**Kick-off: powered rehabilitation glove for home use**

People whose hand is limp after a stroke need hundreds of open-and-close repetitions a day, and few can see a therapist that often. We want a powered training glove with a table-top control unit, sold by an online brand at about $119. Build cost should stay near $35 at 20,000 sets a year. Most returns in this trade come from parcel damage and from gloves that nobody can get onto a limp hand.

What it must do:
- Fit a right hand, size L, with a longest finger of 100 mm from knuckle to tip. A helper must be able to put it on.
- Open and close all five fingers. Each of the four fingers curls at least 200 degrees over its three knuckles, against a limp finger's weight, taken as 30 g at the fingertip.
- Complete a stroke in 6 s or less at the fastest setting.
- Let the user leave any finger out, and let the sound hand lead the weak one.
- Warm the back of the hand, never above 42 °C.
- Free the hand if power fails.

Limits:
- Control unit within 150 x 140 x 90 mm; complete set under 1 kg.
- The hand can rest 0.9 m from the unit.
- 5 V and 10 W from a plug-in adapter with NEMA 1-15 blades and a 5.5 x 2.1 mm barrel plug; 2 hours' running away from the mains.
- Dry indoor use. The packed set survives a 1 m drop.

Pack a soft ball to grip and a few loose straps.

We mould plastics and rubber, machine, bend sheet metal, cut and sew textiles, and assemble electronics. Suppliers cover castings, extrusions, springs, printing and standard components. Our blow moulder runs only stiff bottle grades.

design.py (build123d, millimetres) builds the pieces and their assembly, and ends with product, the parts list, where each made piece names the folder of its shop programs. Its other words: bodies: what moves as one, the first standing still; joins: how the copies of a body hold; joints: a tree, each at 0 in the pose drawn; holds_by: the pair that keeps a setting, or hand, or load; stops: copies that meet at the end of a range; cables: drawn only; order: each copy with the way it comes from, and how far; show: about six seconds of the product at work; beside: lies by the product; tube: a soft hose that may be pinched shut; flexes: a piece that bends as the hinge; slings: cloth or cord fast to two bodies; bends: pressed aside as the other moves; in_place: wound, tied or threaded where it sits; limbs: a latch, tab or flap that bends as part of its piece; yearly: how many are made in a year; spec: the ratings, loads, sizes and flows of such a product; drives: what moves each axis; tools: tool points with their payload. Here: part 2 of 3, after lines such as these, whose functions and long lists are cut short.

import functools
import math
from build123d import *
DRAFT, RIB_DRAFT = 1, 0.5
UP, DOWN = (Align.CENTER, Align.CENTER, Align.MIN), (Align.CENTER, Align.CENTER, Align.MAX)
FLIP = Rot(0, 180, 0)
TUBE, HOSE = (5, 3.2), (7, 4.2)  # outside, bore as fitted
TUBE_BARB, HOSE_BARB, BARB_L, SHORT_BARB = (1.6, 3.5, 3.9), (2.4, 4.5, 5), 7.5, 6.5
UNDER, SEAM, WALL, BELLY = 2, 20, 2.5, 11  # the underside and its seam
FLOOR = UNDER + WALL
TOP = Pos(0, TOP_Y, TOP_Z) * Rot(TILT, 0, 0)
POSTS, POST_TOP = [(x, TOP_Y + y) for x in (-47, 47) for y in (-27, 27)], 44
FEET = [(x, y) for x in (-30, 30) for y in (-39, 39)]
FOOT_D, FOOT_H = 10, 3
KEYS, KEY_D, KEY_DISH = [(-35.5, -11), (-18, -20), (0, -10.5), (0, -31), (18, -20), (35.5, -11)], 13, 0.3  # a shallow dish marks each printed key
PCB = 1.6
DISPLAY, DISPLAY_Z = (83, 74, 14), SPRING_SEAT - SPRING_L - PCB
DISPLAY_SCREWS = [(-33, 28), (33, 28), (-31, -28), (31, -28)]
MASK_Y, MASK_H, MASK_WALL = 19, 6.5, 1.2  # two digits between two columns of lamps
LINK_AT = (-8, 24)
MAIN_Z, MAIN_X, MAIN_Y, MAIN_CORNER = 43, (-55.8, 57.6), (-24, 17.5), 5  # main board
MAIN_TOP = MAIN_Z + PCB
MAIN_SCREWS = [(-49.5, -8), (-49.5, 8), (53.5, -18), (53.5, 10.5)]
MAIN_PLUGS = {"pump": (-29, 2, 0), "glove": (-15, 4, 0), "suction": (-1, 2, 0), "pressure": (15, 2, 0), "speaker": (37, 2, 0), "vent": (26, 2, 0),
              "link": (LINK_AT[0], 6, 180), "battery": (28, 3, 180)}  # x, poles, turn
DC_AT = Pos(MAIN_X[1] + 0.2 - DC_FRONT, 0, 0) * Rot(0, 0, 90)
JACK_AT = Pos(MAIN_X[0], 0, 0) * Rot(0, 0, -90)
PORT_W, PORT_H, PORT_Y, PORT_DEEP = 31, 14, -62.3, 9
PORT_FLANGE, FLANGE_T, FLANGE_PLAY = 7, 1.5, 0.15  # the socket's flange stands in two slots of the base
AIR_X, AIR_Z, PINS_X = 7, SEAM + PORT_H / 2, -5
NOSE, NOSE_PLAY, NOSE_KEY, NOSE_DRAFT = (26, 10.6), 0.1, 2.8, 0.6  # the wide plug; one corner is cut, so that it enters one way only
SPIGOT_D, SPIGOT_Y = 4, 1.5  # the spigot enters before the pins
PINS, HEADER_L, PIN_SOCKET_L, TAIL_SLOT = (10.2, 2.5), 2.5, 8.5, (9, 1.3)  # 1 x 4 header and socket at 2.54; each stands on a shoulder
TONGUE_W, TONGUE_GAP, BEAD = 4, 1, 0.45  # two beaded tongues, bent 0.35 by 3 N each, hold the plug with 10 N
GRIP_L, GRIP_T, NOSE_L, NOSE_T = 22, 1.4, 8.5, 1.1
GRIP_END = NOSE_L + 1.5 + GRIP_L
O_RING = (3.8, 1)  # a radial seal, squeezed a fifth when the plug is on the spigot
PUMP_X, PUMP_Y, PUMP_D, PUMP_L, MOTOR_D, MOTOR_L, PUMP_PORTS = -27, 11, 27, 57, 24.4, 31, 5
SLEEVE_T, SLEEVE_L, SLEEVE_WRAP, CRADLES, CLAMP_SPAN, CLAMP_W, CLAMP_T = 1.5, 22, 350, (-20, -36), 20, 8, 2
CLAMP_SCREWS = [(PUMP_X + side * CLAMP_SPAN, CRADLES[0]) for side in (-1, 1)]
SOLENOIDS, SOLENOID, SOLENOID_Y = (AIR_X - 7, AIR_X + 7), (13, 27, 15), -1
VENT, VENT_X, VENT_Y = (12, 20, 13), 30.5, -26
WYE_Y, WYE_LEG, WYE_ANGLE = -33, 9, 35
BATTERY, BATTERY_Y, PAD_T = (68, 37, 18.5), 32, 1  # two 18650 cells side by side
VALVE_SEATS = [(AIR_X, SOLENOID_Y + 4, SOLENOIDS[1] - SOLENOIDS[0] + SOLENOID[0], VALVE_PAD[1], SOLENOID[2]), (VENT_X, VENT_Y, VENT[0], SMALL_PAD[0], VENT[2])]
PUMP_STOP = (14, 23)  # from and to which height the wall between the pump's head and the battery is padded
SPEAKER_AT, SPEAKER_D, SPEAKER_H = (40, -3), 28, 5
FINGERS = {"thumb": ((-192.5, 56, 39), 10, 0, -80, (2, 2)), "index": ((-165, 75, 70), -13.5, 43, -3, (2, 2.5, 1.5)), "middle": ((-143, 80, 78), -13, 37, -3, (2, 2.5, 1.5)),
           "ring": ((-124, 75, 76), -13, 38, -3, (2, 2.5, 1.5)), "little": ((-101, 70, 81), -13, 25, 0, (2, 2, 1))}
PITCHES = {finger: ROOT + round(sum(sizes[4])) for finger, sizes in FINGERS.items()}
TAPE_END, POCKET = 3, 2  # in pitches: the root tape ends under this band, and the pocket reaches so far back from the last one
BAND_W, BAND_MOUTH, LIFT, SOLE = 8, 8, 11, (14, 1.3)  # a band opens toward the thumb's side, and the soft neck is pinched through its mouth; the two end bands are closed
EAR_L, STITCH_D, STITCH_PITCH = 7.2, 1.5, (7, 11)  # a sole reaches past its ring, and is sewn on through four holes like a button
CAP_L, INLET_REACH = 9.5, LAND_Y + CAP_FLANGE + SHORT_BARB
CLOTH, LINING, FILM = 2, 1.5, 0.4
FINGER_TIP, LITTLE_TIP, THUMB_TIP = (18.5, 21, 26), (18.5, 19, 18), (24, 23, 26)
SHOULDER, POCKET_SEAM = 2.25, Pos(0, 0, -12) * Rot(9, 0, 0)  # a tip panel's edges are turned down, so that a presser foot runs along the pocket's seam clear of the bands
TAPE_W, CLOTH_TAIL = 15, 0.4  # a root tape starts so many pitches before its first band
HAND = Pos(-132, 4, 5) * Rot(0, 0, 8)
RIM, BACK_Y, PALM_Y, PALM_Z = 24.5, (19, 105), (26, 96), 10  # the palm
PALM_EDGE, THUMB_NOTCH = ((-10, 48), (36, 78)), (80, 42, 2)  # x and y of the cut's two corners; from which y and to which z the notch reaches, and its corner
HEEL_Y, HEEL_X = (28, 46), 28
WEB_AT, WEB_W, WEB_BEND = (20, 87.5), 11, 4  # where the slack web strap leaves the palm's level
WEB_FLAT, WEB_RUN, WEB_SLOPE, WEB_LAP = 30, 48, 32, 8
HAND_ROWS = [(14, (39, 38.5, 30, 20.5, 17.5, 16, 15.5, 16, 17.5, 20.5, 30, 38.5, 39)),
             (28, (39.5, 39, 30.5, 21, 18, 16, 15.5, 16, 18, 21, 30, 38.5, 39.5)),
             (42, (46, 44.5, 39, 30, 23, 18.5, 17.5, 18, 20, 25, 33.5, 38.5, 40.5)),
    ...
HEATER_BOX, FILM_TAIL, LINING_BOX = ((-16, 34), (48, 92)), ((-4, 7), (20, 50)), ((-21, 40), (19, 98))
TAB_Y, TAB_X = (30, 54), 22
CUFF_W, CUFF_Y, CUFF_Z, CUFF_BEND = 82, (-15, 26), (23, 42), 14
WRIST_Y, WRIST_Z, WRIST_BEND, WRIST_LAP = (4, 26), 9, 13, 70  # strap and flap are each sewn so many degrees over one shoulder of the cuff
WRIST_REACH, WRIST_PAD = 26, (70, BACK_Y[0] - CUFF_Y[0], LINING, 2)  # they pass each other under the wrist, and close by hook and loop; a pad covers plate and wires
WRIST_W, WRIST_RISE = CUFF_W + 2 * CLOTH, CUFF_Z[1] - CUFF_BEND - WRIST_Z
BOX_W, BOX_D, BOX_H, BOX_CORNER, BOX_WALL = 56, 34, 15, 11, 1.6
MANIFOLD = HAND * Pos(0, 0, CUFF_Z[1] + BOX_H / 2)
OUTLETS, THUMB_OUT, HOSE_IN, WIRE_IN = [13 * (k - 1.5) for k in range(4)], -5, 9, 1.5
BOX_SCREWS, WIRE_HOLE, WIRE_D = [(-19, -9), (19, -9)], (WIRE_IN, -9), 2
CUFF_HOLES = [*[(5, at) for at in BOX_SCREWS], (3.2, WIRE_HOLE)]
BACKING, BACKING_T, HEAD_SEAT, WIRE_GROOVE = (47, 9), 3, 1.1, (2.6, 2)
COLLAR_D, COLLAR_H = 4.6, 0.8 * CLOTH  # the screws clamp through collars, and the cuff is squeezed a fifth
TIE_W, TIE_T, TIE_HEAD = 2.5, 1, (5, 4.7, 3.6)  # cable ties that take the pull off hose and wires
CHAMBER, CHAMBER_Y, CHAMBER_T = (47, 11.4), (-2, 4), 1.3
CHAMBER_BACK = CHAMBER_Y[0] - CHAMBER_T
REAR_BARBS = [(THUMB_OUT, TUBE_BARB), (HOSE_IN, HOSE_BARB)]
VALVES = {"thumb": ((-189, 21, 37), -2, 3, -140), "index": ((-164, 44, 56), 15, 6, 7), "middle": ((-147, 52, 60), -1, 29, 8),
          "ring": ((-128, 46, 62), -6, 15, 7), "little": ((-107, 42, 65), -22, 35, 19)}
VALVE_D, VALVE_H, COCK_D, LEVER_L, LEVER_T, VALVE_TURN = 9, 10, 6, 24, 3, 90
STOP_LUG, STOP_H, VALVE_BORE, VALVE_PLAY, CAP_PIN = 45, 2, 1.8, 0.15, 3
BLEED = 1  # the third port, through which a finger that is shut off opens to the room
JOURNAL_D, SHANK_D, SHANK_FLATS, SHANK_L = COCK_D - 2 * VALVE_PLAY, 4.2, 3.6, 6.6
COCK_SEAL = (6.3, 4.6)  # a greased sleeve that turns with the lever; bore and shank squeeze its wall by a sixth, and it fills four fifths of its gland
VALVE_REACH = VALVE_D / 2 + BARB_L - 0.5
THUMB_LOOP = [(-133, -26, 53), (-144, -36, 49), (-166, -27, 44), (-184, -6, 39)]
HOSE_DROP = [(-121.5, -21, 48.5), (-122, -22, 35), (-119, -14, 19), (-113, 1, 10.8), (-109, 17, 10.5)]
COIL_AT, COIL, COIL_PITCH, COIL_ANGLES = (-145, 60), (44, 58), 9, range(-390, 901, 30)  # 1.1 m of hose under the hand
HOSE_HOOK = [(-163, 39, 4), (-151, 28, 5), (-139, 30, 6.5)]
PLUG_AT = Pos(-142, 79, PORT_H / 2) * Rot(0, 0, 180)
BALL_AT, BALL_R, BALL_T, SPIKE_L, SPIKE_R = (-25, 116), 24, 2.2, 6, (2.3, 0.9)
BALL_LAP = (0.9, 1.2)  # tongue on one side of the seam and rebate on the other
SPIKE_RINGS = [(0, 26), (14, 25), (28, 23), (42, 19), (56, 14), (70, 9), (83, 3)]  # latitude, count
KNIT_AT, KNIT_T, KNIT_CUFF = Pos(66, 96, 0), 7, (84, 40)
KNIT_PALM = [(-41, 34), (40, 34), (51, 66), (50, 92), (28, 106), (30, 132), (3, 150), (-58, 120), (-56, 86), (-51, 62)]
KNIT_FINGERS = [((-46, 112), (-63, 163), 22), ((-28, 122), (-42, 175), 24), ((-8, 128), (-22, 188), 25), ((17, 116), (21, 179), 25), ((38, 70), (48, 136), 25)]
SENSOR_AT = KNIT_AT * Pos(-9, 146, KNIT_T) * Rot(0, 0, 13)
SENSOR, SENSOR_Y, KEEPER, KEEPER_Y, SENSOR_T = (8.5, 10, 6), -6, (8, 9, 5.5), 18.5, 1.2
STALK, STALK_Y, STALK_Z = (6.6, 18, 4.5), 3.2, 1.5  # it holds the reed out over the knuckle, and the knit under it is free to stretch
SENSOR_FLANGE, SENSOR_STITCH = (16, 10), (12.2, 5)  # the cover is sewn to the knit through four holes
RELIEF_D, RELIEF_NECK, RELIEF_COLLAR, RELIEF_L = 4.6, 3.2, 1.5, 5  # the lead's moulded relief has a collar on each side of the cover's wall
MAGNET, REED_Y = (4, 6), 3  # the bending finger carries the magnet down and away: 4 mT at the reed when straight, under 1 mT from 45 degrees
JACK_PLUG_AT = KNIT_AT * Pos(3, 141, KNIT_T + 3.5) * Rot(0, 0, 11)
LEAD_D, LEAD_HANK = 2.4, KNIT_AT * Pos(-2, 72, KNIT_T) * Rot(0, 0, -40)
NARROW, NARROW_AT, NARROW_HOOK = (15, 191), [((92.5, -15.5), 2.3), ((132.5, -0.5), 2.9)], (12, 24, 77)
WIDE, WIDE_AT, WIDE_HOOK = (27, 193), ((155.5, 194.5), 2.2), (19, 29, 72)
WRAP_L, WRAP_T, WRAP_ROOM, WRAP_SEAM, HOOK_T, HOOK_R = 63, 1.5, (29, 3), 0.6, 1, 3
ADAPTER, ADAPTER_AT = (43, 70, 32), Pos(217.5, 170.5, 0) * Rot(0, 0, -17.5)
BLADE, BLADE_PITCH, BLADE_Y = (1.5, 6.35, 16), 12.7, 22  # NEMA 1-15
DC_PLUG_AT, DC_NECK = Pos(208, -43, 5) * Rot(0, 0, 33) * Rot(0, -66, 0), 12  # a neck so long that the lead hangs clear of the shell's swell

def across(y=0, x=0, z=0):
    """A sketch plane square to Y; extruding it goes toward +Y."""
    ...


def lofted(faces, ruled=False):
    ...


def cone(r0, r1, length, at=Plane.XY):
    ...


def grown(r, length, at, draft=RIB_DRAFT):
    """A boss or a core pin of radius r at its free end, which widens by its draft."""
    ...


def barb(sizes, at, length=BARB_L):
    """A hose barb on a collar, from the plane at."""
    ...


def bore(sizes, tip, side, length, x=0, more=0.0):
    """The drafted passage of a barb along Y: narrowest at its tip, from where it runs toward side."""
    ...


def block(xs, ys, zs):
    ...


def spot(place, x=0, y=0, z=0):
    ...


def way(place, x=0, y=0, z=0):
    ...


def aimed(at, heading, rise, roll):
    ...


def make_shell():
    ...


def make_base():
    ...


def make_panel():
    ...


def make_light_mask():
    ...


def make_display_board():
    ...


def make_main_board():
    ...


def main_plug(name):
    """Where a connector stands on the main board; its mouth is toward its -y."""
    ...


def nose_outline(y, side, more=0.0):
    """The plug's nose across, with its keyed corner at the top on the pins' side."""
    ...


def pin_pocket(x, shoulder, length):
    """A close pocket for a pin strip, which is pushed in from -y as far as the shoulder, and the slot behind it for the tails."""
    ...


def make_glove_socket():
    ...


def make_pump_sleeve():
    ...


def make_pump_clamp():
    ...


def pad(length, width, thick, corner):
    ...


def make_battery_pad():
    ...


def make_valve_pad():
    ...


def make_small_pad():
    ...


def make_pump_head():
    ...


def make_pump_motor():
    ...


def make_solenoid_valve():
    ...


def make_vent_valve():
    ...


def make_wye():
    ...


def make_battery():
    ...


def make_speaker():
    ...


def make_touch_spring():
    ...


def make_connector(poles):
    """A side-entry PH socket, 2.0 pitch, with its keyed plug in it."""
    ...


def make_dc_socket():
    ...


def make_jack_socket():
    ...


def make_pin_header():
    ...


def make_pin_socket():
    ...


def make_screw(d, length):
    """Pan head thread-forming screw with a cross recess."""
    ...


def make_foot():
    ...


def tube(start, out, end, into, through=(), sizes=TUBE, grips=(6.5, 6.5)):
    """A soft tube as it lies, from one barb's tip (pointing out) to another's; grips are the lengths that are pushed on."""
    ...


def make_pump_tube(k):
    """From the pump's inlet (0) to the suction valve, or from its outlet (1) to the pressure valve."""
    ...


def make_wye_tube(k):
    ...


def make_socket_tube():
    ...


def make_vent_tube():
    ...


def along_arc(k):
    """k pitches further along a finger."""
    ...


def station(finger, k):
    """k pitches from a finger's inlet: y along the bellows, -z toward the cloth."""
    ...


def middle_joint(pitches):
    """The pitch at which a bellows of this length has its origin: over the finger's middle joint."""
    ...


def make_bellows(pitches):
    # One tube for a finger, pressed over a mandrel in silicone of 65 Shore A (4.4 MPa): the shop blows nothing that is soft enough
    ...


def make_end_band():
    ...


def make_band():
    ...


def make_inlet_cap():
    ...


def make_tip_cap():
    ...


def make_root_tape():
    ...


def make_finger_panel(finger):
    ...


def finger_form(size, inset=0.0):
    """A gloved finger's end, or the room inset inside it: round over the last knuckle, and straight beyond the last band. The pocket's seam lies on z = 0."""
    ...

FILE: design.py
def stall_half(size, thick, depth, turn):
    """The cloth on one side of the seam, turned upward; at depth under the finger's back it starts POCKET pitches before the last band."""
    start = spot(POCKET_SEAM.inverse() * Pos(0, 0, LIFT) * along_arc(-POCKET), z=-LIFT - depth)
    with BuildPart() as cloth:
        add(turn * finger_form(size))
        add(turn * finger_form(size, thick), mode=Mode.SUBTRACT)
        add(block((-20, 20), (start.Y, 40), (0, 30)), mode=Mode.INTERSECT)
    return cloth.part


def make_tip_panel(size):
    return stall_half(size, CLOTH, CLOTH / 2, Location())


def make_pocket(size):
    return stall_half(size, LINING, size[1], FLIP)


def skin(rows, inset):
    """A smooth body through rows of (y, points across); the points move inward by inset, square to the skin."""
    grid = [[Vector(x, y, z) for x, z in points] for y, points in rows]
    faces = []
    for j, row in enumerate(grid):
        moved = []
        for i, p in enumerate(row):
            run = sum(((b - a).normalized() for a, b in zip(row[max(i - 1, 0):], row[max(i - 1, 0) + 1:i + 2])), Vector())
            n = (grid[min(j + 1, len(grid) - 1)][i] - grid[max(j - 1, 0)][i]).cross(run).normalized()
            moved.append(p - Vector(n.X, 0, n.Z) * (inset / (n.X ** 2 + n.Z ** 2)))
        faces.append(Face(Wire([Edge.make_spline(moved, parameters=list(range(len(moved)))), Edge.make_line(moved[-1], moved[0])])))
    return lofted(faces)


@functools.cache
def hand_form(inset=0.0):
    rows = []
    for y, radii in HAND_ROWS:
        points = [(r * math.cos(math.radians(15 * k)), RIM + r * math.sin(math.radians(15 * k))) for k, r in enumerate(radii)]
        rows.append((y, [(points[0][0] + 1, RIM - 8), *points, (points[-1][0] - 1, RIM - 8)]))
    return skin(rows, inset)


@functools.cache
def palm_form(inset=0.0):
    """The palm, turned over about y: it rises from the same rim."""
    rows, high = [], RIM - PALM_Z
    for y, radii in HAND_ROWS:
        right, left = radii[-1], -radii[0]
        side = [(1, -4), (0, 0), (-3, 0.42 * high), (-8, 0.78 * high), (-14, 0.96 * high), (-21, high)]
        middle = [(right - 21 + (left - right + 42) * k / 5, high) for k in range(1, 5)]
        rows.append((y, [(right + d, z) for d, z in side] + middle + [(left - d, z) for d, z in side[::-1]]))
    return skin(rows, inset)


def hand_layer(outer, thick, xs, ys, low=RIM):
    with BuildPart() as layer:
        add(hand_form(outer))
        add(block(xs, ys, (low, 120)), mode=Mode.INTERSECT)
        add(hand_form(outer + thick), mode=Mode.SUBTRACT)
    return layer.part


def thumb_notch(less=0.0):
    start, top, corner = THUMB_NOTCH
    notch = block((-50, 0), (start + less, 110), (RIM - 11, top - less))
    return notch.fillet(corner - less, notch.edges().filter_by(Axis.X).group_by(Axis.Z)[-1].sort_by(Axis.Y)[:1])


def make_hand_back():
    with BuildPart() as back:
        add(hand_layer(0, CLOTH, (-90, 90), BACK_Y))
        add(thumb_notch(), mode=Mode.SUBTRACT)
    return back.part


def make_heating_film():
    with BuildPart() as film:  # its flat tail brings the leads back to the cuff
        add(hand_form(CLOTH))
        add(block(*HEATER_BOX, (RIM, 120)) + block(*FILM_TAIL, (RIM, 120)), mode=Mode.INTERSECT)
        add(hand_form(CLOTH + FILM), mode=Mode.SUBTRACT)
    return film.part


def make_lining():
    return hand_layer(CLOTH + FILM, LINING, *LINING_BOX)


def make_wrist_tab():
    return hand_layer(-LINING + 0.1, LINING, (TAB_X, 90), TAB_Y, RIM - 3)


def palm_layer(outer, thick, xs, ys, low=0.0):
    with BuildPart() as layer:
        add(palm_form(outer))
        add(block(xs, ys, (low, 30)), mode=Mode.INTERSECT)
        add(palm_form(outer + thick), mode=Mode.SUBTRACT)
    return layer.part


def palm_cut():
    """What is cut from the palm round the ball of the thumb."""
    (heel_x, heel_y), (web_x, web_y) = PALM_EDGE
    corners = [(90, heel_y), (90, 140), (-web_x, 140), (-web_x, web_y), (-heel_x, heel_y)]
    return Solid.extrude(Face(Wire.make_polygon([(x, y, -RIM) for x, y in corners])), (0, 0, 2 * RIM))


def make_palm():
    with BuildPart() as palm:
        add(palm_layer(0, CLOTH, (-90, -PALM_EDGE[0][0]), PALM_Y))
        add(palm_cut(), mode=Mode.SUBTRACT)
    return palm.part


def make_heel_strap():
    return palm_layer(0.1 - HOOK_T, HOOK_T, (-HEEL_X, 90), HEEL_Y, -1)


def make_web_strap():
    rise = WEB_RUN * math.tan(math.radians(WEB_SLOPE))
    with BuildPart() as tape:  # hooked on under the palm, and sewn inside the back over the thumb's notch
        with BuildLine(Plane.XZ) as path:
            FilletPolyline((-WEB_FLAT, 0), (0, 0), (WEB_RUN, rise), (WEB_RUN, rise + WEB_LAP), radius=WEB_BEND + HOOK_T / 2)
        with BuildSketch(Plane.YZ.offset(-WEB_FLAT)):
            Rectangle(WEB_W, HOOK_T)
        sweep(path=path.wire())
    return tape.part


def channel(width, ys, depth, bend, thick=CLOTH):
    """Cloth laid over a U: its flat's outer face on z = 0, its legs reaching down."""
    with BuildPart() as piece:
        with BuildSketch(Plane.XZ.offset(-ys[1])):
            with Locations((0, -30)):
                RectangleRounded(width, 60, bend)
                RectangleRounded(width - 2 * thick, 60 - 2 * thick, bend - thick, mode=Mode.SUBTRACT)
            Rectangle(width + 2, 2 * depth, mode=Mode.INTERSECT)
        extrude(amount=ys[1] - ys[0])
    return piece.part


def make_cuff():
    with BuildPart() as cuff:
        add(channel(CUFF_W, CUFF_Y, CUFF_Z[1] - CUFF_Z[0], CUFF_BEND))
        for d, at in CUFF_HOLES:
            with Locations(at):
                Cylinder(d / 2, 6, mode=Mode.SUBTRACT)
    return cuff.part


def make_wrist_band(rise):
    """One half of the band under the wrist: the strap, or the flap that lies inside it."""
    half = (WRIST_Y[1] - WRIST_Y[0]) / 2
    with BuildPart() as band:
        add(channel(WRIST_W, (-half, half), rise, WRIST_BEND))
        split(bisect_by=Plane.YZ.offset(-WRIST_REACH))
        with BuildSketch(Plane(((WRIST_W - CLOTH) / 2, 0, -rise))):
            Rectangle(CLOTH, 2 * half)
        revolve(axis=Axis((CUFF_W / 2 - CUFF_BEND, 0, -rise), (0, 1, 0)), revolution_arc=WRIST_LAP)
    return band.part


def make_wrist_pad():
    return pad(*WRIST_PAD)


def box_room(side, inset):
    """Half of the manifold box, above (1) or below (-1) the tubes' plane."""
    with BuildPart() as half:
        with BuildSketch():
            RectangleRounded(BOX_W - 2 * inset, BOX_D - 2 * inset, BOX_CORNER - inset)
        extrude(amount=side * (BOX_H / 2 - inset), taper=2 * DRAFT)
        fillet(half.faces().sort_by(Axis.Z)[-1 if side > 0 else 0].edges(), 2 - 0.9 * inset)
    return half.part


def box_notches():
    """Half-round ways for the tubes, the heater's cable and the hose, which lid and base grip."""
    rear = [(THUMB_OUT, TUBE[0] - 0.1), (HOSE_IN, HOSE[0] - 0.6), (WIRE_IN, WIRE_D + 0.3)]
    return [cone(TUBE[0] / 2 + 0.3, TUBE[0] / 2 + 0.3, 8, across(BOX_D / 2 - 5, x)) for x in OUTLETS] + [cone(d / 2, d / 2, 6, across(-BOX_D / 2 - 2, x)) for x, d in rear]


def make_manifold_base():
    floor = BOX_WALL - BOX_H / 2
    with BuildPart() as base:
        add(box_room(-1, 0))
        add(box_room(-1, BOX_WALL), mode=Mode.SUBTRACT)
        with Locations((0, 0, floor)):
            with Locations(*BOX_SCREWS):  # collars that locate the lid's bosses
                Cylinder(3.5, 1.5, align=UP)
                Cylinder(2.45, 1.5, align=UP, mode=Mode.SUBTRACT)
            with Locations(*[(x, y) for x in (-12, 12) for y in (CHAMBER_Y[0] - CHAMBER_T - 0.7, CHAMBER_Y[1] + 0.7)]):  # stops for the distributor
                Box(4, 1.2, 2, align=UP)
            with Locations(*BOX_SCREWS):
                Cylinder(1.25, 4, align=DOWN, mode=Mode.SUBTRACT)
            with Locations(WIRE_HOLE):
                Cylinder(1.6, 4, align=DOWN, mode=Mode.SUBTRACT)
        add(box_notches(), mode=Mode.SUBTRACT)
    return base.part


def make_manifold_lid():
    floor = BOX_WALL - BOX_H / 2
    with BuildPart() as lid:
        add(box_room(1, 0))
        add(box_room(1, BOX_WALL), mode=Mode.SUBTRACT)
        for x, y in BOX_SCREWS:
            add(grown(2.3, 0.5 - 2 * floor, Plane((x, y, floor))))
            add(cone(0.9, 0.77, -2 * floor - 0.2, Plane((x, y, floor))), mode=Mode.SUBTRACT)
        add(box_notches(), mode=Mode.SUBTRACT)
    return lid.part


def wire_groove():
    """The heater wires' way between the cuff and the backing plate."""
    wide, deep = WIRE_GROOVE
    return block((WIRE_IN - wide / 2, WIRE_IN + wide / 2), (-wide / 2, BACKING[1]), (-deep, 1))


def make_backing_plate():
    with BuildPart() as plate:  # under the cuff; it hides the screws' heads from the wrist
        with BuildSketch():
            SlotOverall(*BACKING)
        extrude(amount=-BACKING_T, taper=3)
        with Locations(*[(x, 0) for x, _ in BOX_SCREWS]):
            Cylinder(COLLAR_D / 2, COLLAR_H, align=UP)
            Cylinder(1.25, 2 * BACKING_T, mode=Mode.SUBTRACT)
            with Locations((0, 0, -HEAD_SEAT)):
                Cylinder(2.4, BACKING_T, align=DOWN, mode=Mode.SUBTRACT)
        add(wire_groove(), mode=Mode.SUBTRACT)
    return plate.part


def make_distributor():
    with BuildPart() as chamber:
        with BuildSketch(across(CHAMBER_Y[0])):
            RectangleRounded(*CHAMBER, 3)
        extrude(amount=CHAMBER_Y[1] - CHAMBER_Y[0], taper=DRAFT)
        with BuildSketch(across(CHAMBER_Y[0])):
            RectangleRounded(*(v - 2 * CHAMBER_T for v in CHAMBER), 3 - CHAMBER_T)
        extrude(amount=CHAMBER_Y[1] - CHAMBER_Y[0] - CHAMBER_T, taper=DRAFT, mode=Mode.SUBTRACT)
        for x in OUTLETS:
            add(barb(TUBE_BARB, across(CHAMBER_Y[1], x)))
            add(bore(TUBE_BARB, CHAMBER_Y[1] + BARB_L, -1, BARB_L + 3, x), mode=Mode.SUBTRACT)
    return chamber.part


def make_distributor_back():
    with BuildPart() as back:
        with BuildSketch(across(CHAMBER_BACK)):
            RectangleRounded(*CHAMBER, 3)
        extrude(amount=CHAMBER_T)
        with BuildSketch(across(CHAMBER_Y[0])):  # the step that locates it for welding
            RectangleRounded(*(v - 2 * CHAMBER_T - 0.1 for v in CHAMBER), 3 - CHAMBER_T)
        extrude(amount=0.7)
        for x, sizes in REAR_BARBS:
            add(barb(sizes, Plane((x, CHAMBER_BACK, 0), z_dir=(0, -1, 0))))
            add(bore(sizes, CHAMBER_BACK - BARB_L, 1, BARB_L + 3, x), mode=Mode.SUBTRACT)
    return back.part


def sector(start, angle, radius, low, high):
    return Rot(0, 0, start) * Solid.make_cylinder(radius, high - low, Plane((0, 0, low)), angle)


def valve_bore(side):
    return grown(VALVE_BORE / 2 - 0.05, 30, Plane((0, 2 * side, 0), z_dir=(0, side, 0)), 0.6)


def make_valve_body():
    h = VALVE_H / 2
    with BuildPart() as body:
        with BuildSketch(Plane.XZ):
            Polygon((0, -h), (VALVE_D / 2 - 0.1, -h), (VALVE_D / 2, 0), (VALVE_D / 2 - 0.1, h), (0, h), align=None)
        revolve(axis=Axis.Z)
        for side in (-1, 1):
            add(barb(TUBE_BARB, Plane((0, side * (VALVE_REACH - BARB_L), 0), z_dir=(0, side, 0))))
        add(grown(COCK_D / 2 - 0.05, VALVE_H, Plane((0, 0, -h)), 0.6), mode=Mode.SUBTRACT)
        add([valve_bore(side) for side in (-1, 1)], mode=Mode.SUBTRACT)
        add(grown(BLEED / 2, 10, Plane((-2, 0, 0), z_dir=(-1, 0, 0)), 0.6), mode=Mode.SUBTRACT)  # the port to the room; the open plug covers it
        add(sector(90 - STOP_LUG / 2, VALVE_TURN + STOP_LUG, VALVE_D, h - STOP_H, h), mode=Mode.SUBTRACT)  # a quarter turn between the stops
    return body.part


def plug_bore():
    """The plug's passage, and the branch that a quarter turn brings to the finger's side, while the passage meets the port to the room."""
    return [grown(VALVE_BORE / 2 - 0.04, 40, across(-COCK_D / 2 - 1), 0.6), grown(BLEED / 2, 10, Plane.YZ, 0.6)]


def shank(less=0.0):
    """The lever's shank; its flats turn the sleeve."""
    with BuildPart() as form:
        with BuildSketch(Plane.XY.offset(SHANK_L / 2)):
            Circle(SHANK_D / 2 + 0.03 - less)
            Rectangle(SHANK_FLATS + 0.06 - 2 * less, 2 * SHANK_D, mode=Mode.INTERSECT)
        extrude(amount=-SHANK_L, taper=0.55)
    return form.part


def make_valve_lever():
    top = VALVE_H / 2 + VALVE_PLAY
    with BuildPart() as lever:
        with BuildSketch(Plane.XY.offset(top)):
            Circle(VALVE_D / 2 + 0.3)
            SlotOverall(LEVER_L, 3.8, rotation=90)
        extrude(amount=LEVER_T, taper=4)
        add(cone(JOURNAL_D / 2, JOURNAL_D / 2, top - SHANK_L / 2, Plane((0, 0, SHANK_L / 2))))
        add(shank())
        with Locations((0, 0, -SHANK_L / 2)):
            Cylinder(CAP_PIN / 2, top - SHANK_L / 2 - 0.2, align=DOWN)
        add(sector(90 - STOP_LUG / 2, STOP_LUG, VALVE_D / 2 - 0.1, top - STOP_H, top))
        add(plug_bore(), mode=Mode.SUBTRACT)
        add(grown(1.4, 7, Plane((0, 0, SHANK_L / 2 + 1.2)), 2), mode=Mode.SUBTRACT)
    return lever.part


def make_valve_seal():
    with BuildPart() as seal:
        Cylinder(COCK_SEAL[0] / 2, COCK_SEAL[1], rotation=(0, 0, 45))
        chamfer(seal.edges().filter_by(GeomType.CIRCLE), 0.35)
        add(shank(0.05), mode=Mode.SUBTRACT)
        add(plug_bore(), mode=Mode.SUBTRACT)
    return seal.part


def make_valve_cap():
    high = (VALVE_H - SHANK_L) / 2 + VALVE_PLAY
    with BuildPart() as cap:  # welded against the shank's shoulder
        Cylinder(VALVE_D / 2 - 0.4, 1.2, align=DOWN)
        Cylinder(JOURNAL_D / 2, high, align=UP)
        Cylinder(CAP_PIN / 2 + 0.1, high, align=UP, mode=Mode.SUBTRACT)
    return cap.part


def valve_at(finger):
    return aimed(*VALVES[finger])


def make_feed_tube(finger):
    """From the distributor to a hand valve."""
    valve = valve_at(finger)
    if finger == "thumb":
        start, out, grip, through = spot(MANIFOLD, THUMB_OUT, -BOX_D / 2), way(HAND, y=-1), BOX_D / 2 + CHAMBER_BACK - 0.5, THUMB_LOOP
    else:
        start, out, grip, through = spot(MANIFOLD, OUTLETS[list(FINGERS).index(finger) - 1], BOX_D / 2 - 1.5), way(HAND, y=1), BOX_D / 2 - 2 - CHAMBER_Y[1], ()
    return tube(start, out, spot(valve, y=-VALVE_REACH), way(valve, y=1), through, grips=(grip, 6.5))


def make_finger_tube(finger):
    """From a hand valve to its finger."""
    valve, inlet = valve_at(finger), station(finger, 0)
    return tube(spot(valve, y=VALVE_REACH), way(valve, y=1), spot(inlet, y=-INLET_REACH), way(inlet, y=1), grips=(6.5, 6))


def coil(inward, z):
    """The hose's turns under the hand, or a line that runs inward or outward of them: one turn on top, and a flat spiral under it."""
    points = []
    for angle in COIL_ANGLES:
        turns = (angle - COIL_ANGLES[0]) / 360 - 1
        less, raised = inward + COIL_PITCH * max(turns, 0), min(max(-4 * turns, 0), 1) ** 2
        points.append((COIL_AT[0] + (COIL[0] - less) * math.cos(math.radians(angle)), COIL_AT[1] + (COIL[1] - less) * math.sin(math.radians(angle)), z + (1.5 * HOSE[0] - z) * raised))
    return points


def make_hose():
    return tube(spot(MANIFOLD, HOSE_IN, -BOX_D / 2), way(HAND, y=-1), spot(PLUG_AT, -AIR_X, GRIP_END + BARB_L), way(PLUG_AT, y=-1),
                HOSE_DROP + coil(0, HOSE[0] / 2 + 0.05) + HOSE_HOOK, HOSE, (BOX_D / 2 + CHAMBER_BACK - 0.5, 7))


def nose_room(more=0.0):
    """The hollow of the plug's nose, open toward the grip."""
    with BuildPart() as room:
        with BuildSketch(across(NOSE_L + 2.5, x=-1)):
            RectangleRounded(NOSE[0] - 2 * NOSE_T - 2 + 2 * more, NOSE[1] - 2 * NOSE_T + 2 * more, 1)
        extrude(amount=1.3 - NOSE_L - 2.5 - more, taper=NOSE_DRAFT)
    return room.part


def tongue_gaps():
    """What frees the two tongues: a slot on each side of them, and one across the nose's face."""
    inner, half = NOSE[1] / 2 - NOSE_T - 0.1, TONGUE_W / 2
    gaps = []
    for side in (-1, 1):
        gaps += [block(sorted((hand * half, hand * (half + TONGUE_GAP))), (-1, NOSE_L), sorted((side * (inner - 0.1), side * PORT_H))) for hand in (-1, 1)]
        gaps += [block((-half - TONGUE_GAP, half + TONGUE_GAP), (-1, 1.4), sorted((side * (inner - TONGUE_GAP), side * inner)))]
    return gaps


def make_plug_nose():
    catch, face = NOSE_L - PORT_FLANGE, NOSE[1] / 2 - 0.1  # where the socket's edge lies behind a bead
    with BuildPart() as nose:
        extrude(nose_outline(NOSE_L, 1), amount=-NOSE_L, taper=NOSE_DRAFT)
        chamfer(nose.faces().sort_by(Axis.Y)[0].edges(), 0.4)
        with BuildSketch(Plane.YZ):  # the beads: 45 degrees going in and coming out
            Polygon((0.3, face - 0.2), (catch + 0.3, face - 0.2), (catch + 0.1 - BEAD, face + BEAD), (catch - 0.1 - BEAD, face + BEAD), align=None)
            mirror(about=Plane.XZ)
        extrude(amount=TONGUE_W / 2, both=True)
        with BuildSketch(across(NOSE_L)):
            RectangleRounded(PORT_W, PORT_H, 3)
        extrude(amount=1.5)
        with BuildSketch(across(NOSE_L + 1.5)):  # the step that locates the grip for welding
            RectangleRounded(PORT_W - 2 * GRIP_T - 0.1, PORT_H - 2 * GRIP_T - 0.1, 3 - GRIP_T)
        extrude(amount=1)
        add(nose_room(), mode=Mode.SUBTRACT)
        with BuildSketch(across(PIN_SOCKET_L + 1, 0.5 - PINS_X)):  # the sleeve round the pin socket
            Rectangle(PINS[0] + 3.4, PINS[1] + 2.2)
        extrude(amount=-PIN_SOCKET_L, taper=-NOSE_DRAFT)
        add([pin_pocket(-PINS_X, PIN_SOCKET_L, PIN_SOCKET_L), cone(SPIGOT_D / 2 + 0.2, SPIGOT_D / 2 + 0.2, 3, across(-1, -AIR_X))], mode=Mode.SUBTRACT)
        for gap in tongue_gaps():
            add(gap, mode=Mode.SUBTRACT)
    return nose.part


def grip_form(inset):
    with BuildPart() as form:
        with BuildSketch(across(NOSE_L + 1.5)):
            RectangleRounded(PORT_W - 2 * inset, PORT_H - 2 * inset, 3 - inset)
        extrude(amount=GRIP_L - inset, taper=0.6)
    return form.part


def make_plug_grip():
    with BuildPart() as grip:
        add(grip_form(0))
        fillet(grip.faces().sort_by(Axis.Y)[-1].edges(), 1.5)
        add(grip_form(GRIP_T), mode=Mode.SUBTRACT)
        add(grown(3.85, GRIP_END - 2, across(1.3, -AIR_X)))  # the air pipe reaches to the nose's face, and shuts the O-ring in
        add(barb(HOSE_BARB, across(GRIP_END, -AIR_X)))
        add(cone(SPIGOT_D / 2 + 0.25, SPIGOT_D / 2, GRIP_END - 2.7, across(1.3, -AIR_X)), mode=Mode.SUBTRACT)
        add(cone(SPIGOT_D / 2 + 0.8 * O_RING[1], SPIGOT_D / 2 + 0.8 * O_RING[1], 1.3, across(1.3, -AIR_X)), mode=Mode.SUBTRACT)
        add(bore(HOSE_BARB, GRIP_END + BARB_L, -1, BARB_L + 3, -AIR_X), mode=Mode.SUBTRACT)
        add(cone(WIRE_D / 2 + 0.15, WIRE_D / 2 + 0.15, 4, across(GRIP_END - 2)), mode=Mode.SUBTRACT)
    return grip.part


def make_cable_tie(bundle):
    """2.5 x 100, drawn shut and cut flush."""
    r = bundle / 2
    with BuildPart() as tie:
        with Locations((-r - TIE_T / 2, 0, -r)):
            Box(*TIE_HEAD, align=DOWN)
        fillet(tie.edges().filter_by(Axis.Z), 1)
        with BuildSketch(Plane.XZ):
            Circle(r + TIE_T)
            with Locations((-r - TIE_T / 2, -r / 2)):
                Rectangle(TIE_T, r)
            Circle(r, mode=Mode.SUBTRACT)
        extrude(amount=TIE_W / 2, both=True)
    return tie.part


def make_o_ring(inside, cord):
    with BuildPart() as ring:
        Torus((inside + cord) / 2, cord / 2)
    return ring.part


# ======== Accessories
def ball_form():
    spike = cone(*SPIKE_R, SPIKE_L + 0.5, Plane((0, 0, BALL_R - 0.5)))
    spikes = [Rot(0, 0, 360 * (k + 0.5 * (j % 2)) / count) * Rot(0, 90 - latitude, 0) * spike for j, (latitude, count) in enumerate(SPIKE_RINGS) for k in range(count)]
    return (Rot(0, 0, 7) * Solid.make_sphere(BALL_R)).fuse(*spikes).split(Plane.XY)


def make_ball_half():
    with BuildPart() as half:
        add(ball_form())
        Sphere(BALL_R - BALL_T, mode=Mode.SUBTRACT)
        inner, (wide, high) = BALL_R - BALL_T, BALL_LAP
        add(sector(5, 170, inner + wide, -high, 0.2) - cone(inner + 0.05, inner + 0.05, 6, Plane((0, 0, -3))))
        add(sector(183, 174, inner + wide + 0.1, -1, high + 0.1), mode=Mode.SUBTRACT)
    return half.part


def make_knitted_glove():
    with BuildPart() as glove:
        with BuildSketch() as palm:
            Polygon(*KNIT_PALM, align=None)
            fillet(palm.vertices(), 8)
        extrude(amount=KNIT_T)
        fillet(glove.faces().sort_by(Axis.Z)[-1].edges(), 3)
        for k, (root, tip, width) in enumerate(KNIT_FINGERS):
            with BuildPart():
                with BuildSketch(Plane.XY.offset(0.1 + 0.05 * k)):
                    SlotCenterPoint([(a + b) / 2 for a, b in zip(root, tip)], tip, width)
                finger = extrude(amount=KNIT_T - 0.1 - 0.05 * k - 0.1 * abs(k - 2) - 0.02 * k)
                fillet(finger.faces().sort_by(Axis.Z)[-1].edges(), 4)
        with BuildPart():
            with BuildSketch(across(-1, z=KNIT_T / 2)):
                SlotOverall(KNIT_CUFF[0], KNIT_T - 0.6)
            extrude(amount=KNIT_CUFF[1] + 2)
            with Locations((0, KNIT_CUFF[1] / 2 - 2, KNIT_T - 0.3)), GridLocations(4, 0, 19, 1):  # ribbing
                Box(1.2, KNIT_CUFF[1] - 4, 1, mode=Mode.SUBTRACT)
        with BuildSketch(across(-1, z=KNIT_T / 2)):
            SlotOverall(KNIT_CUFF[0] - 10, KNIT_T - 4)
        extrude(amount=100, mode=Mode.SUBTRACT)
    return glove.part


def pod_form(size, inset):
    with BuildPart() as pod:
        for z, less in ((0, inset), (size[2] - inset, inset + 0.2)):
            with BuildSketch(Plane.XY.offset(z)):
                RectangleRounded(size[0] - 2 * less, size[1] - 2 * less, 2.8 - less)
        loft(ruled=True)
        fillet(pod.faces().sort_by(Axis.Z)[-1].edges(), 1.6 - inset)
    return pod.part


def sensor_notch():
    """The notch that drops over the neck of the lead's relief."""
    half, top = RELIEF_NECK / 2, (RELIEF_D + RELIEF_NECK) / 2
    return Solid.extrude(Face(Wire.make_polygon([(x, SENSOR_Y - SENSOR[1] / 2 - 8, z) for x, z in ((-half - 0.1, -1), (half + 0.1, -1), (half, top), (-half, top))])), (0, 10, 0))


def sensor_holes():
    return [cone(STITCH_D / 2, STITCH_D / 2, 2, Plane((i * SENSOR_STITCH[0] / 2, SENSOR_Y + j * SENSOR_STITCH[1] / 2, -1))) for i in (-1, 1) for j in (-1, 1)]


def sensor_form(inset):
    return Pos(0, SENSOR_Y, 0) * pod_form(SENSOR, inset) + Pos(0, STALK_Y, STALK_Z) * pod_form(STALK, inset)


def stalk_step():
    """All under the stalk; the flange and the pod's front wall are open there."""
    return block((-STALK[0] / 2 - 0.1, STALK[0] / 2 + 0.1), (SENSOR_Y + SENSOR[1] / 2 - 3, STALK_Y + STALK[1]), (-1, STALK_Z))


def make_sensor_cover():
    with BuildPart() as cover:
        with BuildSketch():  # flange for the stitches, behind the knuckle only
            with Locations((0, SENSOR_Y)):
                RectangleRounded(*SENSOR_FLANGE, 2)
        extrude(amount=1)
        add(sensor_form(0))
        add(sensor_form(SENSOR_T), mode=Mode.SUBTRACT)
        add([stalk_step(), sensor_notch(), *sensor_holes()], mode=Mode.SUBTRACT)
    return cover.part


def magnet_seat(more=0.0):
    """A trough for the magnet, open toward the glove."""
    r, half = MAGNET[0] / 2 + 0.1 + more, MAGNET[1] / 2 + 0.1 + more
    return block((-r, r), (-half, half), (-1, MAGNET[0] / 2 - 0.1)) + cone(r, r, 2 * half, across(-half, z=MAGNET[0] / 2 - 0.1))


def make_magnet_cover():
    with BuildPart() as cover:
        with BuildSketch():
            RectangleRounded(KEEPER[0] + 3, KEEPER[1] + 1.5, 3)
        extrude(amount=1)
        add(pod_form(KEEPER, 0))
        add(magnet_seat(), mode=Mode.SUBTRACT)
    return cover.part


def make_magnet():
    with BuildPart() as magnet:
        Cylinder(MAGNET[0] / 2, MAGNET[1], align=UP)
        chamfer(magnet.edges().filter_by(GeomType.CIRCLE), 0.15)
    return magnet.part


def make_reed_switch():
    with BuildPart() as switch:
        Box(3, 14, 3, align=DOWN)
    return switch.part


def make_jack_plug():
    with BuildPart() as plug:  # 3.5 mono
        with BuildSketch():
            Polygon((0, -8), (2, -8), (2.6, 0), (3.5, 1), (3.5, 16), (1.75, 16), (1.75, 26), (1.25, 27), (1.6, 28.5), (0.6, 30), (0, 30), align=None)
        revolve(axis=Axis.Y)
    return plug.part


def make_lead_relief():
    r, neck, inside = RELIEF_D / 2, RELIEF_NECK / 2, SENSOR_T + 0.2
    with BuildPart() as relief:  # the cover's outer face lies on y = 0
        with BuildSketch():
            Polygon((0, -RELIEF_L), (LEAD_D / 2 + 0.4, -RELIEF_L), (r, -RELIEF_COLLAR), (r, 0), (neck, 0), (neck, inside), (r, inside), (r, inside + RELIEF_COLLAR), (0, inside + RELIEF_COLLAR), align=None)
        revolve(axis=Axis.Y)
    return relief.part


def strap(size):
    with BuildPart() as piece:
        with BuildSketch():
            SlotOverall(size[1], size[0], rotation=90)
        extrude(amount=CLOTH)
    return piece.part


def make_narrow_strap():
    return strap(NARROW)


def make_wide_strap():
    return strap(WIDE)


def make_narrow_hook():
    return pad(*NARROW_HOOK[:2], HOOK_T, HOOK_R)


def make_wide_hook():
    return pad(*WIDE_HOOK[:2], HOOK_T, HOOK_R)


def make_strap_sleeve():
    with BuildPart() as sleeve:
        with BuildSketch(across(z=WRAP_T + WRAP_ROOM[1] / 2)):
            SlotOverall(*(v + 2 * WRAP_T for v in WRAP_ROOM))
            SlotOverall(*WRAP_ROOM, mode=Mode.SUBTRACT)
            with Locations((0, -3)):
                Rectangle(WRAP_SEAM, 6, mode=Mode.SUBTRACT)
        extrude(amount=WRAP_L / 2, both=True)
    return sleeve.part


def make_adapter_case():
    w, long, h = ADAPTER
    with BuildPart() as case:
        Box(w, long, h, align=UP)
        fillet(case.edges().filter_by(Axis.Z), 3)
        fillet(case.faces().sort_by(Axis.Z)[-1].edges(), 1.5)
        with BuildSketch(Plane.XY.offset(h / 2)):  # joint of the two shells
            Rectangle(w + 2, long + 2)
            RectangleRounded(w - 0.8, long - 0.8, 2.6, mode=Mode.SUBTRACT)
        extrude(amount=0.5, mode=Mode.SUBTRACT)
        with BuildSketch(Plane((0, 18.5, h))):
            RectangleRounded(33, 27, 2)
        extrude(amount=2.5)
        add(cone(4, 2.6, 19, Plane((0, 1 - long / 2, h / 2 + 5), z_dir=(0, -1, 0))))  # bend relief
        for k in range(5):
            add(cone(4.8 - 0.3 * k, 4.8 - 0.3 * k, 1.8, Plane((0, -long / 2 - 3.4 * k, h / 2 + 5), z_dir=(0, -1, 0))))
    return case.part


def make_adapter_blade():
    with BuildPart() as blade:
        Box(*BLADE, align=UP)
        fillet(blade.edges().filter_by(Axis.X).group_by(Axis.Z)[-1], 2.5)
        with Locations((0, 0, BLADE[2] - 4.3)):
            Cylinder(1.6, 4, rotation=(0, 90, 0), mode=Mode.SUBTRACT)
    return blade.part


def make_dc_plug():
    with BuildPart() as plug:  # right-angle grip; the lead leaves along +y, the barrel along +x
        Sphere(5, rotation=(20, 30, 0))
        add(cone(4.8, 4.4, 17, across()))
        add(cone(4.6, 4.2, DC_NECK, Plane.YZ))
        add(cone(3.4, 2.6, 12, across(17)))
        for k in range(4):
            add(cone(4.2 - 0.2 * k, 4.2 - 0.2 * k, 1.4, across(18.4 + 2.8 * k)))
    return plug.part


def make_dc_barrel():
    with BuildPart() as barrel:  # 5.5 x 2.1
        add(cone(2.75, 2.75, 11, Plane.YZ.offset(DC_NECK)))
        add(cone(1.05, 1.05, 9, Plane.YZ.offset(DC_NECK + 2)), mode=Mode.SUBTRACT)
    return barrel.part


# ======== Where the copies lie
LONG, FOUR = ("index", "middle", "ring"), ("index", "middle", "ring", "little")
BANDS = [(finger, at) for finger in FINGERS for at in range(PITCHES[finger] + 1)]
END_BANDS = [(finger, at) for finger in FINGERS for at in (0, PITCHES[finger])]
OPEN_BANDS = [place for place in BANDS if place not in END_BANDS]
BELLOWS_AT = {finger: station(finger, middle_joint(PITCHES[finger])) for finger in FINGERS}
END_AT = {finger: station(finger, PITCHES[finger]) for finger in FINGERS}
TIP_AT = {finger: END_AT[finger] * Pos(0, 0, -LIFT) * POCKET_SEAM for finger in FINGERS}
RELIEF_AT = SENSOR_AT * Pos(0, SENSOR_Y - SENSOR[1] / 2, RELIEF_D / 2)
PALM_AT = HAND * Pos(0, 0, RIM) * FLIP
WRIST_AT = HAND * Pos(0, sum(WRIST_Y) / 2, WRIST_Z)
VENT_AT = Pos(VENT_X, VENT_Y, AIR_Z)
PUMP_AT = Pos(PUMP_X, PUMP_Y, AIR_Z)

SOLENOID_AT = [Pos(x, SOLENOID_Y, AIR_Z) for x in SOLENOIDS]
SOCKET_AT = Pos(0, PORT_Y, AIR_Z)
HEADER_AT = SOCKET_AT * Pos(PINS_X, PORT_DEEP, 0)
BATTERY_AT = Pos(0, BATTERY_Y, FLOOR + PAD_T + BATTERY[2] / 2)
SPEAKER_ON = Pos(*SPEAKER_AT, FLOOR + 1)
ON_MAIN, ON_DISPLAY = Pos(0, 0, MAIN_TOP), TOP * Pos(0, 0, DISPLAY_Z + PCB)
LINK_ON = TOP * Pos(*LINK_AT, DISPLAY_Z) * Rot(180, 0, 0)
BACKING_AT = HAND * Pos(0, WIRE_HOLE[1], CUFF_Z[1] - COLLAR_H)
BALL_ON = Pos(*BALL_AT, BALL_R + SPIKE_L - 0.1)
NARROW_ON = [Pos(*at) * Rot(0, 0, turn) for at, turn in NARROW_AT]
WIDE_ON = Pos(*WIDE_AT[0]) * Rot(0, 0, WIDE_AT[1])
WIDE_HOOKS = [*[WIDE_ON * Pos(0, end * WIDE_HOOK[2], WRAP_T + CLOTH) for end in (-1, 1)], WRIST_AT * Pos(WRIST_REACH - 1 - WIDE_HOOK[1] / 2, 0, CLOTH) * Rot(0, 0, 90)]
TWO_POLE = [name for name, (_, poles, _) in MAIN_PLUGS.items() if poles == 2]

if __name__ == "__main__":
    long_screw, short_screw, box_screw = make_screw(2.9, 9.5), make_screw(2.2, 6.5), make_screw(2.2, 9.5)
    foot, spring, solenoid, two_pole, six_pole = make_foot(), make_touch_spring(), make_solenoid_valve(), make_connector(2), make_connector(6)
    bellows, band, end_band, inlet_cap, tip_cap, small_pad = make_bellows(PITCHES["index"]), make_band(), make_end_band(), make_inlet_cap(), make_tip_cap(), make_small_pad()
    root_tape, finger_panel, tip_panel, pocket = make_root_tape(), make_finger_panel("index"), make_tip_panel(FINGER_TIP), make_pocket(FINGER_TIP)
    valve_body, valve_lever, valve_seal, valve_cap, wire_tie = make_valve_body(), make_valve_lever(), make_valve_seal(), make_valve_cap(), make_cable_tie(WIRE_D + 0.2)
    ball_half, narrow_strap, narrow_hook, wide_hook, blade = make_ball_half(), make_narrow_strap(), make_narrow_hook(), make_wide_hook(), make_adapter_blade()
    assembly = Compound(children=[
        Location() * make_base(),  # Base-1
        Location() * make_shell(),  # Shell-1
        TOP * make_panel(),  # Panel-1
        TOP * Pos(0, 0, DISPLAY_Z) * make_display_board(),  # Display board-1
        ON_DISPLAY * Pos(0, MASK_Y, 0) * make_light_mask(),  # Light mask-1
        *[ON_DISPLAY * Pos(*key) * spring for key in KEYS],  # Touch spring
        *[TOP * Pos(x, y, DISPLAY_Z) * FLIP * short_screw for x, y in DISPLAY_SCREWS],  # Display screw
        Pos(0, 0, MAIN_Z) * make_main_board(),  # Main board-1
        ON_MAIN * DC_AT * make_dc_socket(),  # DC socket-1
        ON_MAIN * JACK_AT * make_jack_socket(),  # Mirror socket-1
        *[ON_MAIN * main_plug(name) * two_pole for name in TWO_POLE],  # Connector 2-pole
        ON_MAIN * main_plug("battery") * make_connector(3),  # Connector 3-pole-1
        ON_MAIN * main_plug("glove") * make_connector(4),  # Connector 4-pole-1
        *[place * six_pole for place in (ON_MAIN * main_plug("link"), LINK_ON)],  # Connector 6-pole
        *[Pos(x, y, MAIN_TOP) * long_screw for x, y in MAIN_SCREWS],  # Board screw
        *[Pos(x, y, POST_TOP - WALL) * FLIP * long_screw for x, y in POSTS],  # Shell screw
        *[Pos(x, y, FOOT_H) * foot for x, y in FEET],  # Foot
        PUMP_AT * make_pump_head(),  # Pump head-1
        PUMP_AT * make_pump_motor(),  # Pump motor-1
        Pos(PUMP_X, sum(CRADLES) / 2, AIR_Z) * make_pump_sleeve(),  # Pump sleeve-1
        Pos(PUMP_X, CRADLES[0], AIR_Z) * make_pump_clamp(),  # Pump clamp-1
        *[Pos(x, y, AIR_Z + CLAMP_T) * long_screw for x, y in CLAMP_SCREWS],  # Clamp screw
        Pos(*VALVE_SEATS[0][:2], AIR_Z - SOLENOID[2] / 2 - PAD_T) * make_valve_pad(),  # Valve pad-1
        SOLENOID_AT[0] * solenoid,  # Suction valve-1
        SOLENOID_AT[1] * solenoid,  # Pressure valve-1
        VENT_AT * make_vent_valve(),  # Vent valve-1
        VENT_AT * Pos(0, 0, -VENT[2] / 2 - PAD_T) * Rot(0, 0, 90) * small_pad,  # Small pad-1
        Pos(PUMP_X, PUMP_Y + PAD_T, sum(PUMP_STOP) / 2) * Rot(90, 0, 0) * small_pad,  # Small pad-2
        Pos(AIR_X, WYE_Y, AIR_Z) * make_wye(),  # Wye-1
        Location() * make_pump_tube(0),  # Suction tube-1
        Location() * make_pump_tube(1),  # Pressure tube-1
        Location() * make_wye_tube(0),  # Left wye tube-1
        Location() * make_wye_tube(1),  # Right wye tube-1
        Pos(AIR_X, 0, AIR_Z) * make_socket_tube(),  # Socket tube-1
        Location() * make_vent_tube(),  # Vent tube-1
        SOCKET_AT * make_glove_socket(),  # Glove socket-1
        HEADER_AT * make_pin_header(),  # Pin header-1
        Pos(0, BATTERY_Y, FLOOR) * make_battery_pad(),  # Battery pad-1
        BATTERY_AT * make_battery(),  # Battery-1
        SPEAKER_ON * make_speaker(),  # Speaker-1
        HAND * make_hand_back(),  # Hand back-1
        HAND * make_heating_film(),  # Heating film-1
        HAND * make_lining(),  # Lining-1
        HAND * make_wrist_tab(),  # Wrist tab-1
        PALM_AT * make_palm(),  # Palm-1
        PALM_AT * make_heel_strap(),  # Heel strap-1
        HAND * Pos(*WEB_AT, PALM_Z + 0.1 - HOOK_T / 2) * Rot(0, 0, 180) * make_web_strap(),  # Web strap-1
        HAND * Pos(0, 0, CUFF_Z[1]) * make_cuff(),  # Cuff-1
        WRIST_AT * FLIP * make_wrist_band(WRIST_RISE),  # Wrist strap-1
        WRIST_AT * Pos(0, 0, CLOTH + HOOK_T) * Rot(180, 0, 0) * make_wrist_band(WRIST_RISE - CLOTH - HOOK_T),  # Wrist flap-1
        HAND * Pos(0, (CUFF_Y[0] + BACK_Y[0]) / 2, CUFF_Z[1] - COLLAR_H - BACKING_T - LINING) * make_wrist_pad(),  # Wrist pad-1
        *[station(finger, -CLOTH_TAIL) * root_tape for finger in FINGERS],  # Root tape
        *[station(finger, TAPE_END) * finger_panel for finger in LONG],  # Finger panel
        station("little", TAPE_END) * make_finger_panel("little"),  # Little panel-1
        *[TIP_AT[finger] * tip_panel for finger in LONG],  # Tip panel
        TIP_AT["little"] * make_tip_panel(LITTLE_TIP),  # Little tip panel-1
        TIP_AT["thumb"] * make_tip_panel(THUMB_TIP),  # Thumb panel-1
        *[TIP_AT[finger] * FLIP * pocket for finger in LONG],  # Finger pocket
        TIP_AT["little"] * FLIP * make_pocket(LITTLE_TIP),  # Little pocket-1
        TIP_AT["thumb"] * FLIP * make_pocket(THUMB_TIP),  # Thumb pocket-1
        *[station(finger, at) * band for finger, at in OPEN_BANDS],  # Band
        *[station(finger, at) * end_band for finger, at in END_BANDS],  # End band
        *[BELLOWS_AT[finger] * bellows for finger in LONG],  # Bellows
        BELLOWS_AT["little"] * make_bellows(PITCHES["little"]),  # Little bellows-1
        BELLOWS_AT["thumb"] * make_bellows(PITCHES["thumb"]),  # Thumb bellows-1
        *[station(finger, 0) * inlet_cap for finger in FINGERS],  # Inlet cap
        *[END_AT[finger] * tip_cap for finger in FINGERS],  # Tip cap
        *[valve_at(finger) * valve_body for finger in FINGERS],  # Valve body
        *[valve_at(finger) * valve_lever for finger in FINGERS],  # Valve lever
        *[valve_at(finger) * valve_seal for finger in FINGERS],  # Valve seal
        *[valve_at(finger) * Pos(0, 0, -VALVE_H / 2 - VALVE_PLAY) * valve_cap for finger in FINGERS],  # Valve cap
        Location() * make_feed_tube("thumb"),  # Thumb feed tube-1
        Location() * make_feed_tube("index"),  # Index feed tube-1
        Location() * make_feed_tube("middle"),  # Middle feed tube-1
        Location() * make_feed_tube("ring"),  # Ring feed tube-1
        Location() * make_feed_tube("little"),  # Little feed tube-1
        Location() * make_finger_tube("thumb"),  # Thumb tube-1
        Location() * make_finger_tube("index"),  # Index tube-1
        Location() * make_finger_tube("middle"),  # Middle tube-1
        Location() * make_finger_tube("ring"),  # Ring tube-1
        Location() * make_finger_tube("little"),  # Little tube-1
        MANIFOLD * make_manifold_base(),  # Manifold base-1
        MANIFOLD * make_manifold_lid(),  # Manifold lid-1
        MANIFOLD * make_distributor(),  # Distributor-1
        MANIFOLD * make_distributor_back(),  # Distributor back-1
        BACKING_AT * make_backing_plate(),  # Backing plate-1
        *[BACKING_AT * Pos(x, 0, -HEAD_SEAT) * FLIP * box_screw for x, _ in BOX_SCREWS],  # Manifold screw
        Location() * make_hose(),  # Hose-1
        PLUG_AT * make_plug_nose(),  # Plug nose-1
        PLUG_AT * make_plug_grip(),  # Plug grip-1
        PLUG_AT * Pos(-AIR_X, 1.95, 0) * Rot(90, 0, 0) * make_o_ring(*O_RING),  # Plug seal-1
        PLUG_AT * Pos(-PINS_X, 0, 0) * make_pin_socket(),  # Pin socket-1
        PLUG_AT * Pos(-AIR_X, GRIP_END + 2.6, 0) * Rot(0, 90, 0) * make_cable_tie(HOSE[0] - 0.4),  # Hose tie-1
        *[place * wire_tie for place in (MANIFOLD * Pos(WIRE_IN, -BOX_D / 2 + 4.3, 0) * FLIP, PLUG_AT * Pos(0, GRIP_END - 4, 0) * Rot(0, -90, 0))],  # Wire tie
        *[BALL_ON * Rot(turn, 0, 0) * ball_half for turn in (0, 180)],  # Ball half
        KNIT_AT * make_knitted_glove(),  # Mirror glove-1
        SENSOR_AT * make_sensor_cover(),  # Sensor cover-1
        SENSOR_AT * Pos(0, REED_Y, SENSOR[2] - SENSOR_T) * make_reed_switch(),  # Reed switch-1
        SENSOR_AT * Pos(0, KEEPER_Y, 0) * make_magnet_cover(),  # Magnet cover-1
        SENSOR_AT * Pos(0, KEEPER_Y + MAGNET[1] / 2, MAGNET[0] / 2) * Rot(90, 0, 0) * make_magnet(),  # Magnet-1
        RELIEF_AT * make_lead_relief(),  # Lead relief-1
        JACK_PLUG_AT * make_jack_plug(),  # Jack plug-1
        *[place * narrow_strap for place in NARROW_ON],  # Narrow strap
        *[place * Pos(0, end * NARROW_HOOK[2], CLOTH) * narrow_hook for place in NARROW_ON for end in (-1, 1)],  # Narrow hook tab
        WIDE_ON * Pos(0, 0, WRAP_T) * make_wide_strap(),  # Wide strap-1
        *[place * wide_hook for place in WIDE_HOOKS],  # Wide hook tab
        WIDE_ON * make_strap_sleeve(),  # Strap sleeve-1
        ADAPTER_AT * make_adapter_case(),  # Adapter-1
        *[ADAPTER_AT * Pos(side * BLADE_PITCH / 2, BLADE_Y, ADAPTER[2] + 2.5) * blade for side in (-1, 1)],  # Adapter blade
        DC_PLUG_AT * make_dc_plug(),  # DC plug-1
        DC_PLUG_AT * make_dc_barrel(),  # DC barrel-1
    ])


# ======== The product
def xyz(v):
    return [round(c, 3) for c in v]


def copies(piece, count):
    return [f"{piece}-{k + 1}" for k in range(count)]


def of(piece, finger):
    return f"{piece}-{list(FINGERS).index(finger) + 1}"


def band_of(finger, at):
    piece, places = ("End band", END_BANDS) if (finger, at) in END_BANDS else ("Band", OPEN_BANDS)
    return f"{piece}-{places.index((finger, at)) + 1}"


def sized(finger, long, little, thumb):
    """The copy of a piece that is cut in one size for the three long fingers, and in one each for the other two."""
    return f"{long}-{LONG.index(finger) + 1}" if finger in LONG else f"{little if finger == 'little' else thumb}-1"


def bellows_of(finger):
    return sized(finger, "Bellows", "Little bellows", "Thumb bellows")


def pocket_of(finger):
    return sized(finger, "Finger pocket", "Little pocket", "Thumb pocket")


def cloth_of(finger, k):
    """The cloth over knuckle k."""
    if k == 1:
        return of("Root tape", finger)
    return sized(finger, "Tip panel", "Little tip panel", "Thumb panel") if k == LAST[finger] else sized(finger, "Finger panel", "Little panel", None)


def cloths_under(finger, at):
    """The cloth that carries the band at this pitch; where two are seamed end to end, the band's sole bridges the seam."""
    seams = sorted({0, TAPE_END, PITCHES[finger] - POCKET, PITCHES[finger]})
    return [cloth_of(finger, k) for k in range(1, LAST[finger] + 1) if seams[k - 1] <= at <= seams[k]]


def link_at(finger, at):
    """The link that carries the band at this pitch."""
    return sum(pivot < at for pivot in PIVOTS[finger])


def link_of(finger, k):
    return f"{finger} {k}" if k else "frame"


def feed_of(finger):
    return f"{finger.capitalize()} feed tube-1"


def tube_of(finger):
    return f"{finger.capitalize()} tube-1"


def made(name, material, finish, **more):
    return {name: {"folder": name.lower().replace(" ", "_"), "material": material, "finish": finish, **more}}


def bought(name, what, material, finish, grams, **more):
    return {name: {"bought": what, "material": material, "finish": finish, "grams": grams, **more}}


def put(names, direction, travel, **more):
    return {"put": [names] if isinstance(names, str) else list(names), "from": xyz(Vector(direction)), "travel": travel, **more}


def lead(d, finish, points):
    """A cable through points, each with the direction in which it runs there."""
    points = [Vector(p) for p in points]
    heads = [((points[min(k + 1, len(points) - 1)] - p).normalized() if k + 1 < len(points) else Vector()) + ((p - points[k - 1]).normalized() if k else Vector()) for k, p in enumerate(points)]
    return {"d": d, "finish": finish, "through": [["frame", xyz(p), xyz(h.normalized())] for p, h in zip(points, heads)]}


# The display's link lies in a loop with half a twist, so that the shell can be laid beside the base
LINK_LOOP = [(-9, 29, 45), (-16, 34, 40), (-28, 35, 36), (-35, 41, 36), (-29, 47, 37), (-15, 50, 38), (0, 51, 39), (10, 49, 42), (12, 44, 48), (4, 42, 52), (-5, 42, 56), (-8, 39, 62)]
CORE_D, CORE_FINISH = 1.2, ("red plastic", "black plastic", "yellow plastic", "white plastic", "blue plastic", "green plastic")


def harness(name, middle, ends):
    """The wires from a connector of the main board, side by side through the middle points, each to its own end points."""
    plug, poles = ON_MAIN * main_plug(name), MAIN_PLUGS[name][1]
    wires = []
    for k in range(poles):
        x = 2 * k + 1 - poles
        wires.append(lead(CORE_D, CORE_FINISH[k], [spot(plug, x, -6.4, 2.6), spot(plug, x, -8.4, 2.6), *[Vector(p) + way(plug, x) for p in middle], *ends[k]]))
    return wires


def strands(points, side, offsets, twist=0):
    """The wires of a bundle along points; offsets: how far each lies toward side, and square to that; twist: degrees from end to end."""
    wires = [[] for _ in offsets]
    for k, (_, at, heading) in enumerate(lead(0, "", points)["through"]):
        heading = Vector(heading)
        side = (side - heading * side.dot(heading)).normalized()
        turned = side.rotate(Axis((0, 0, 0), heading), twist * k / (len(points) - 1))
        for wire, (i, j) in zip(wires, offsets):
            wire.append(Vector(at) + turned * i + heading.cross(turned) * j)
    return wires
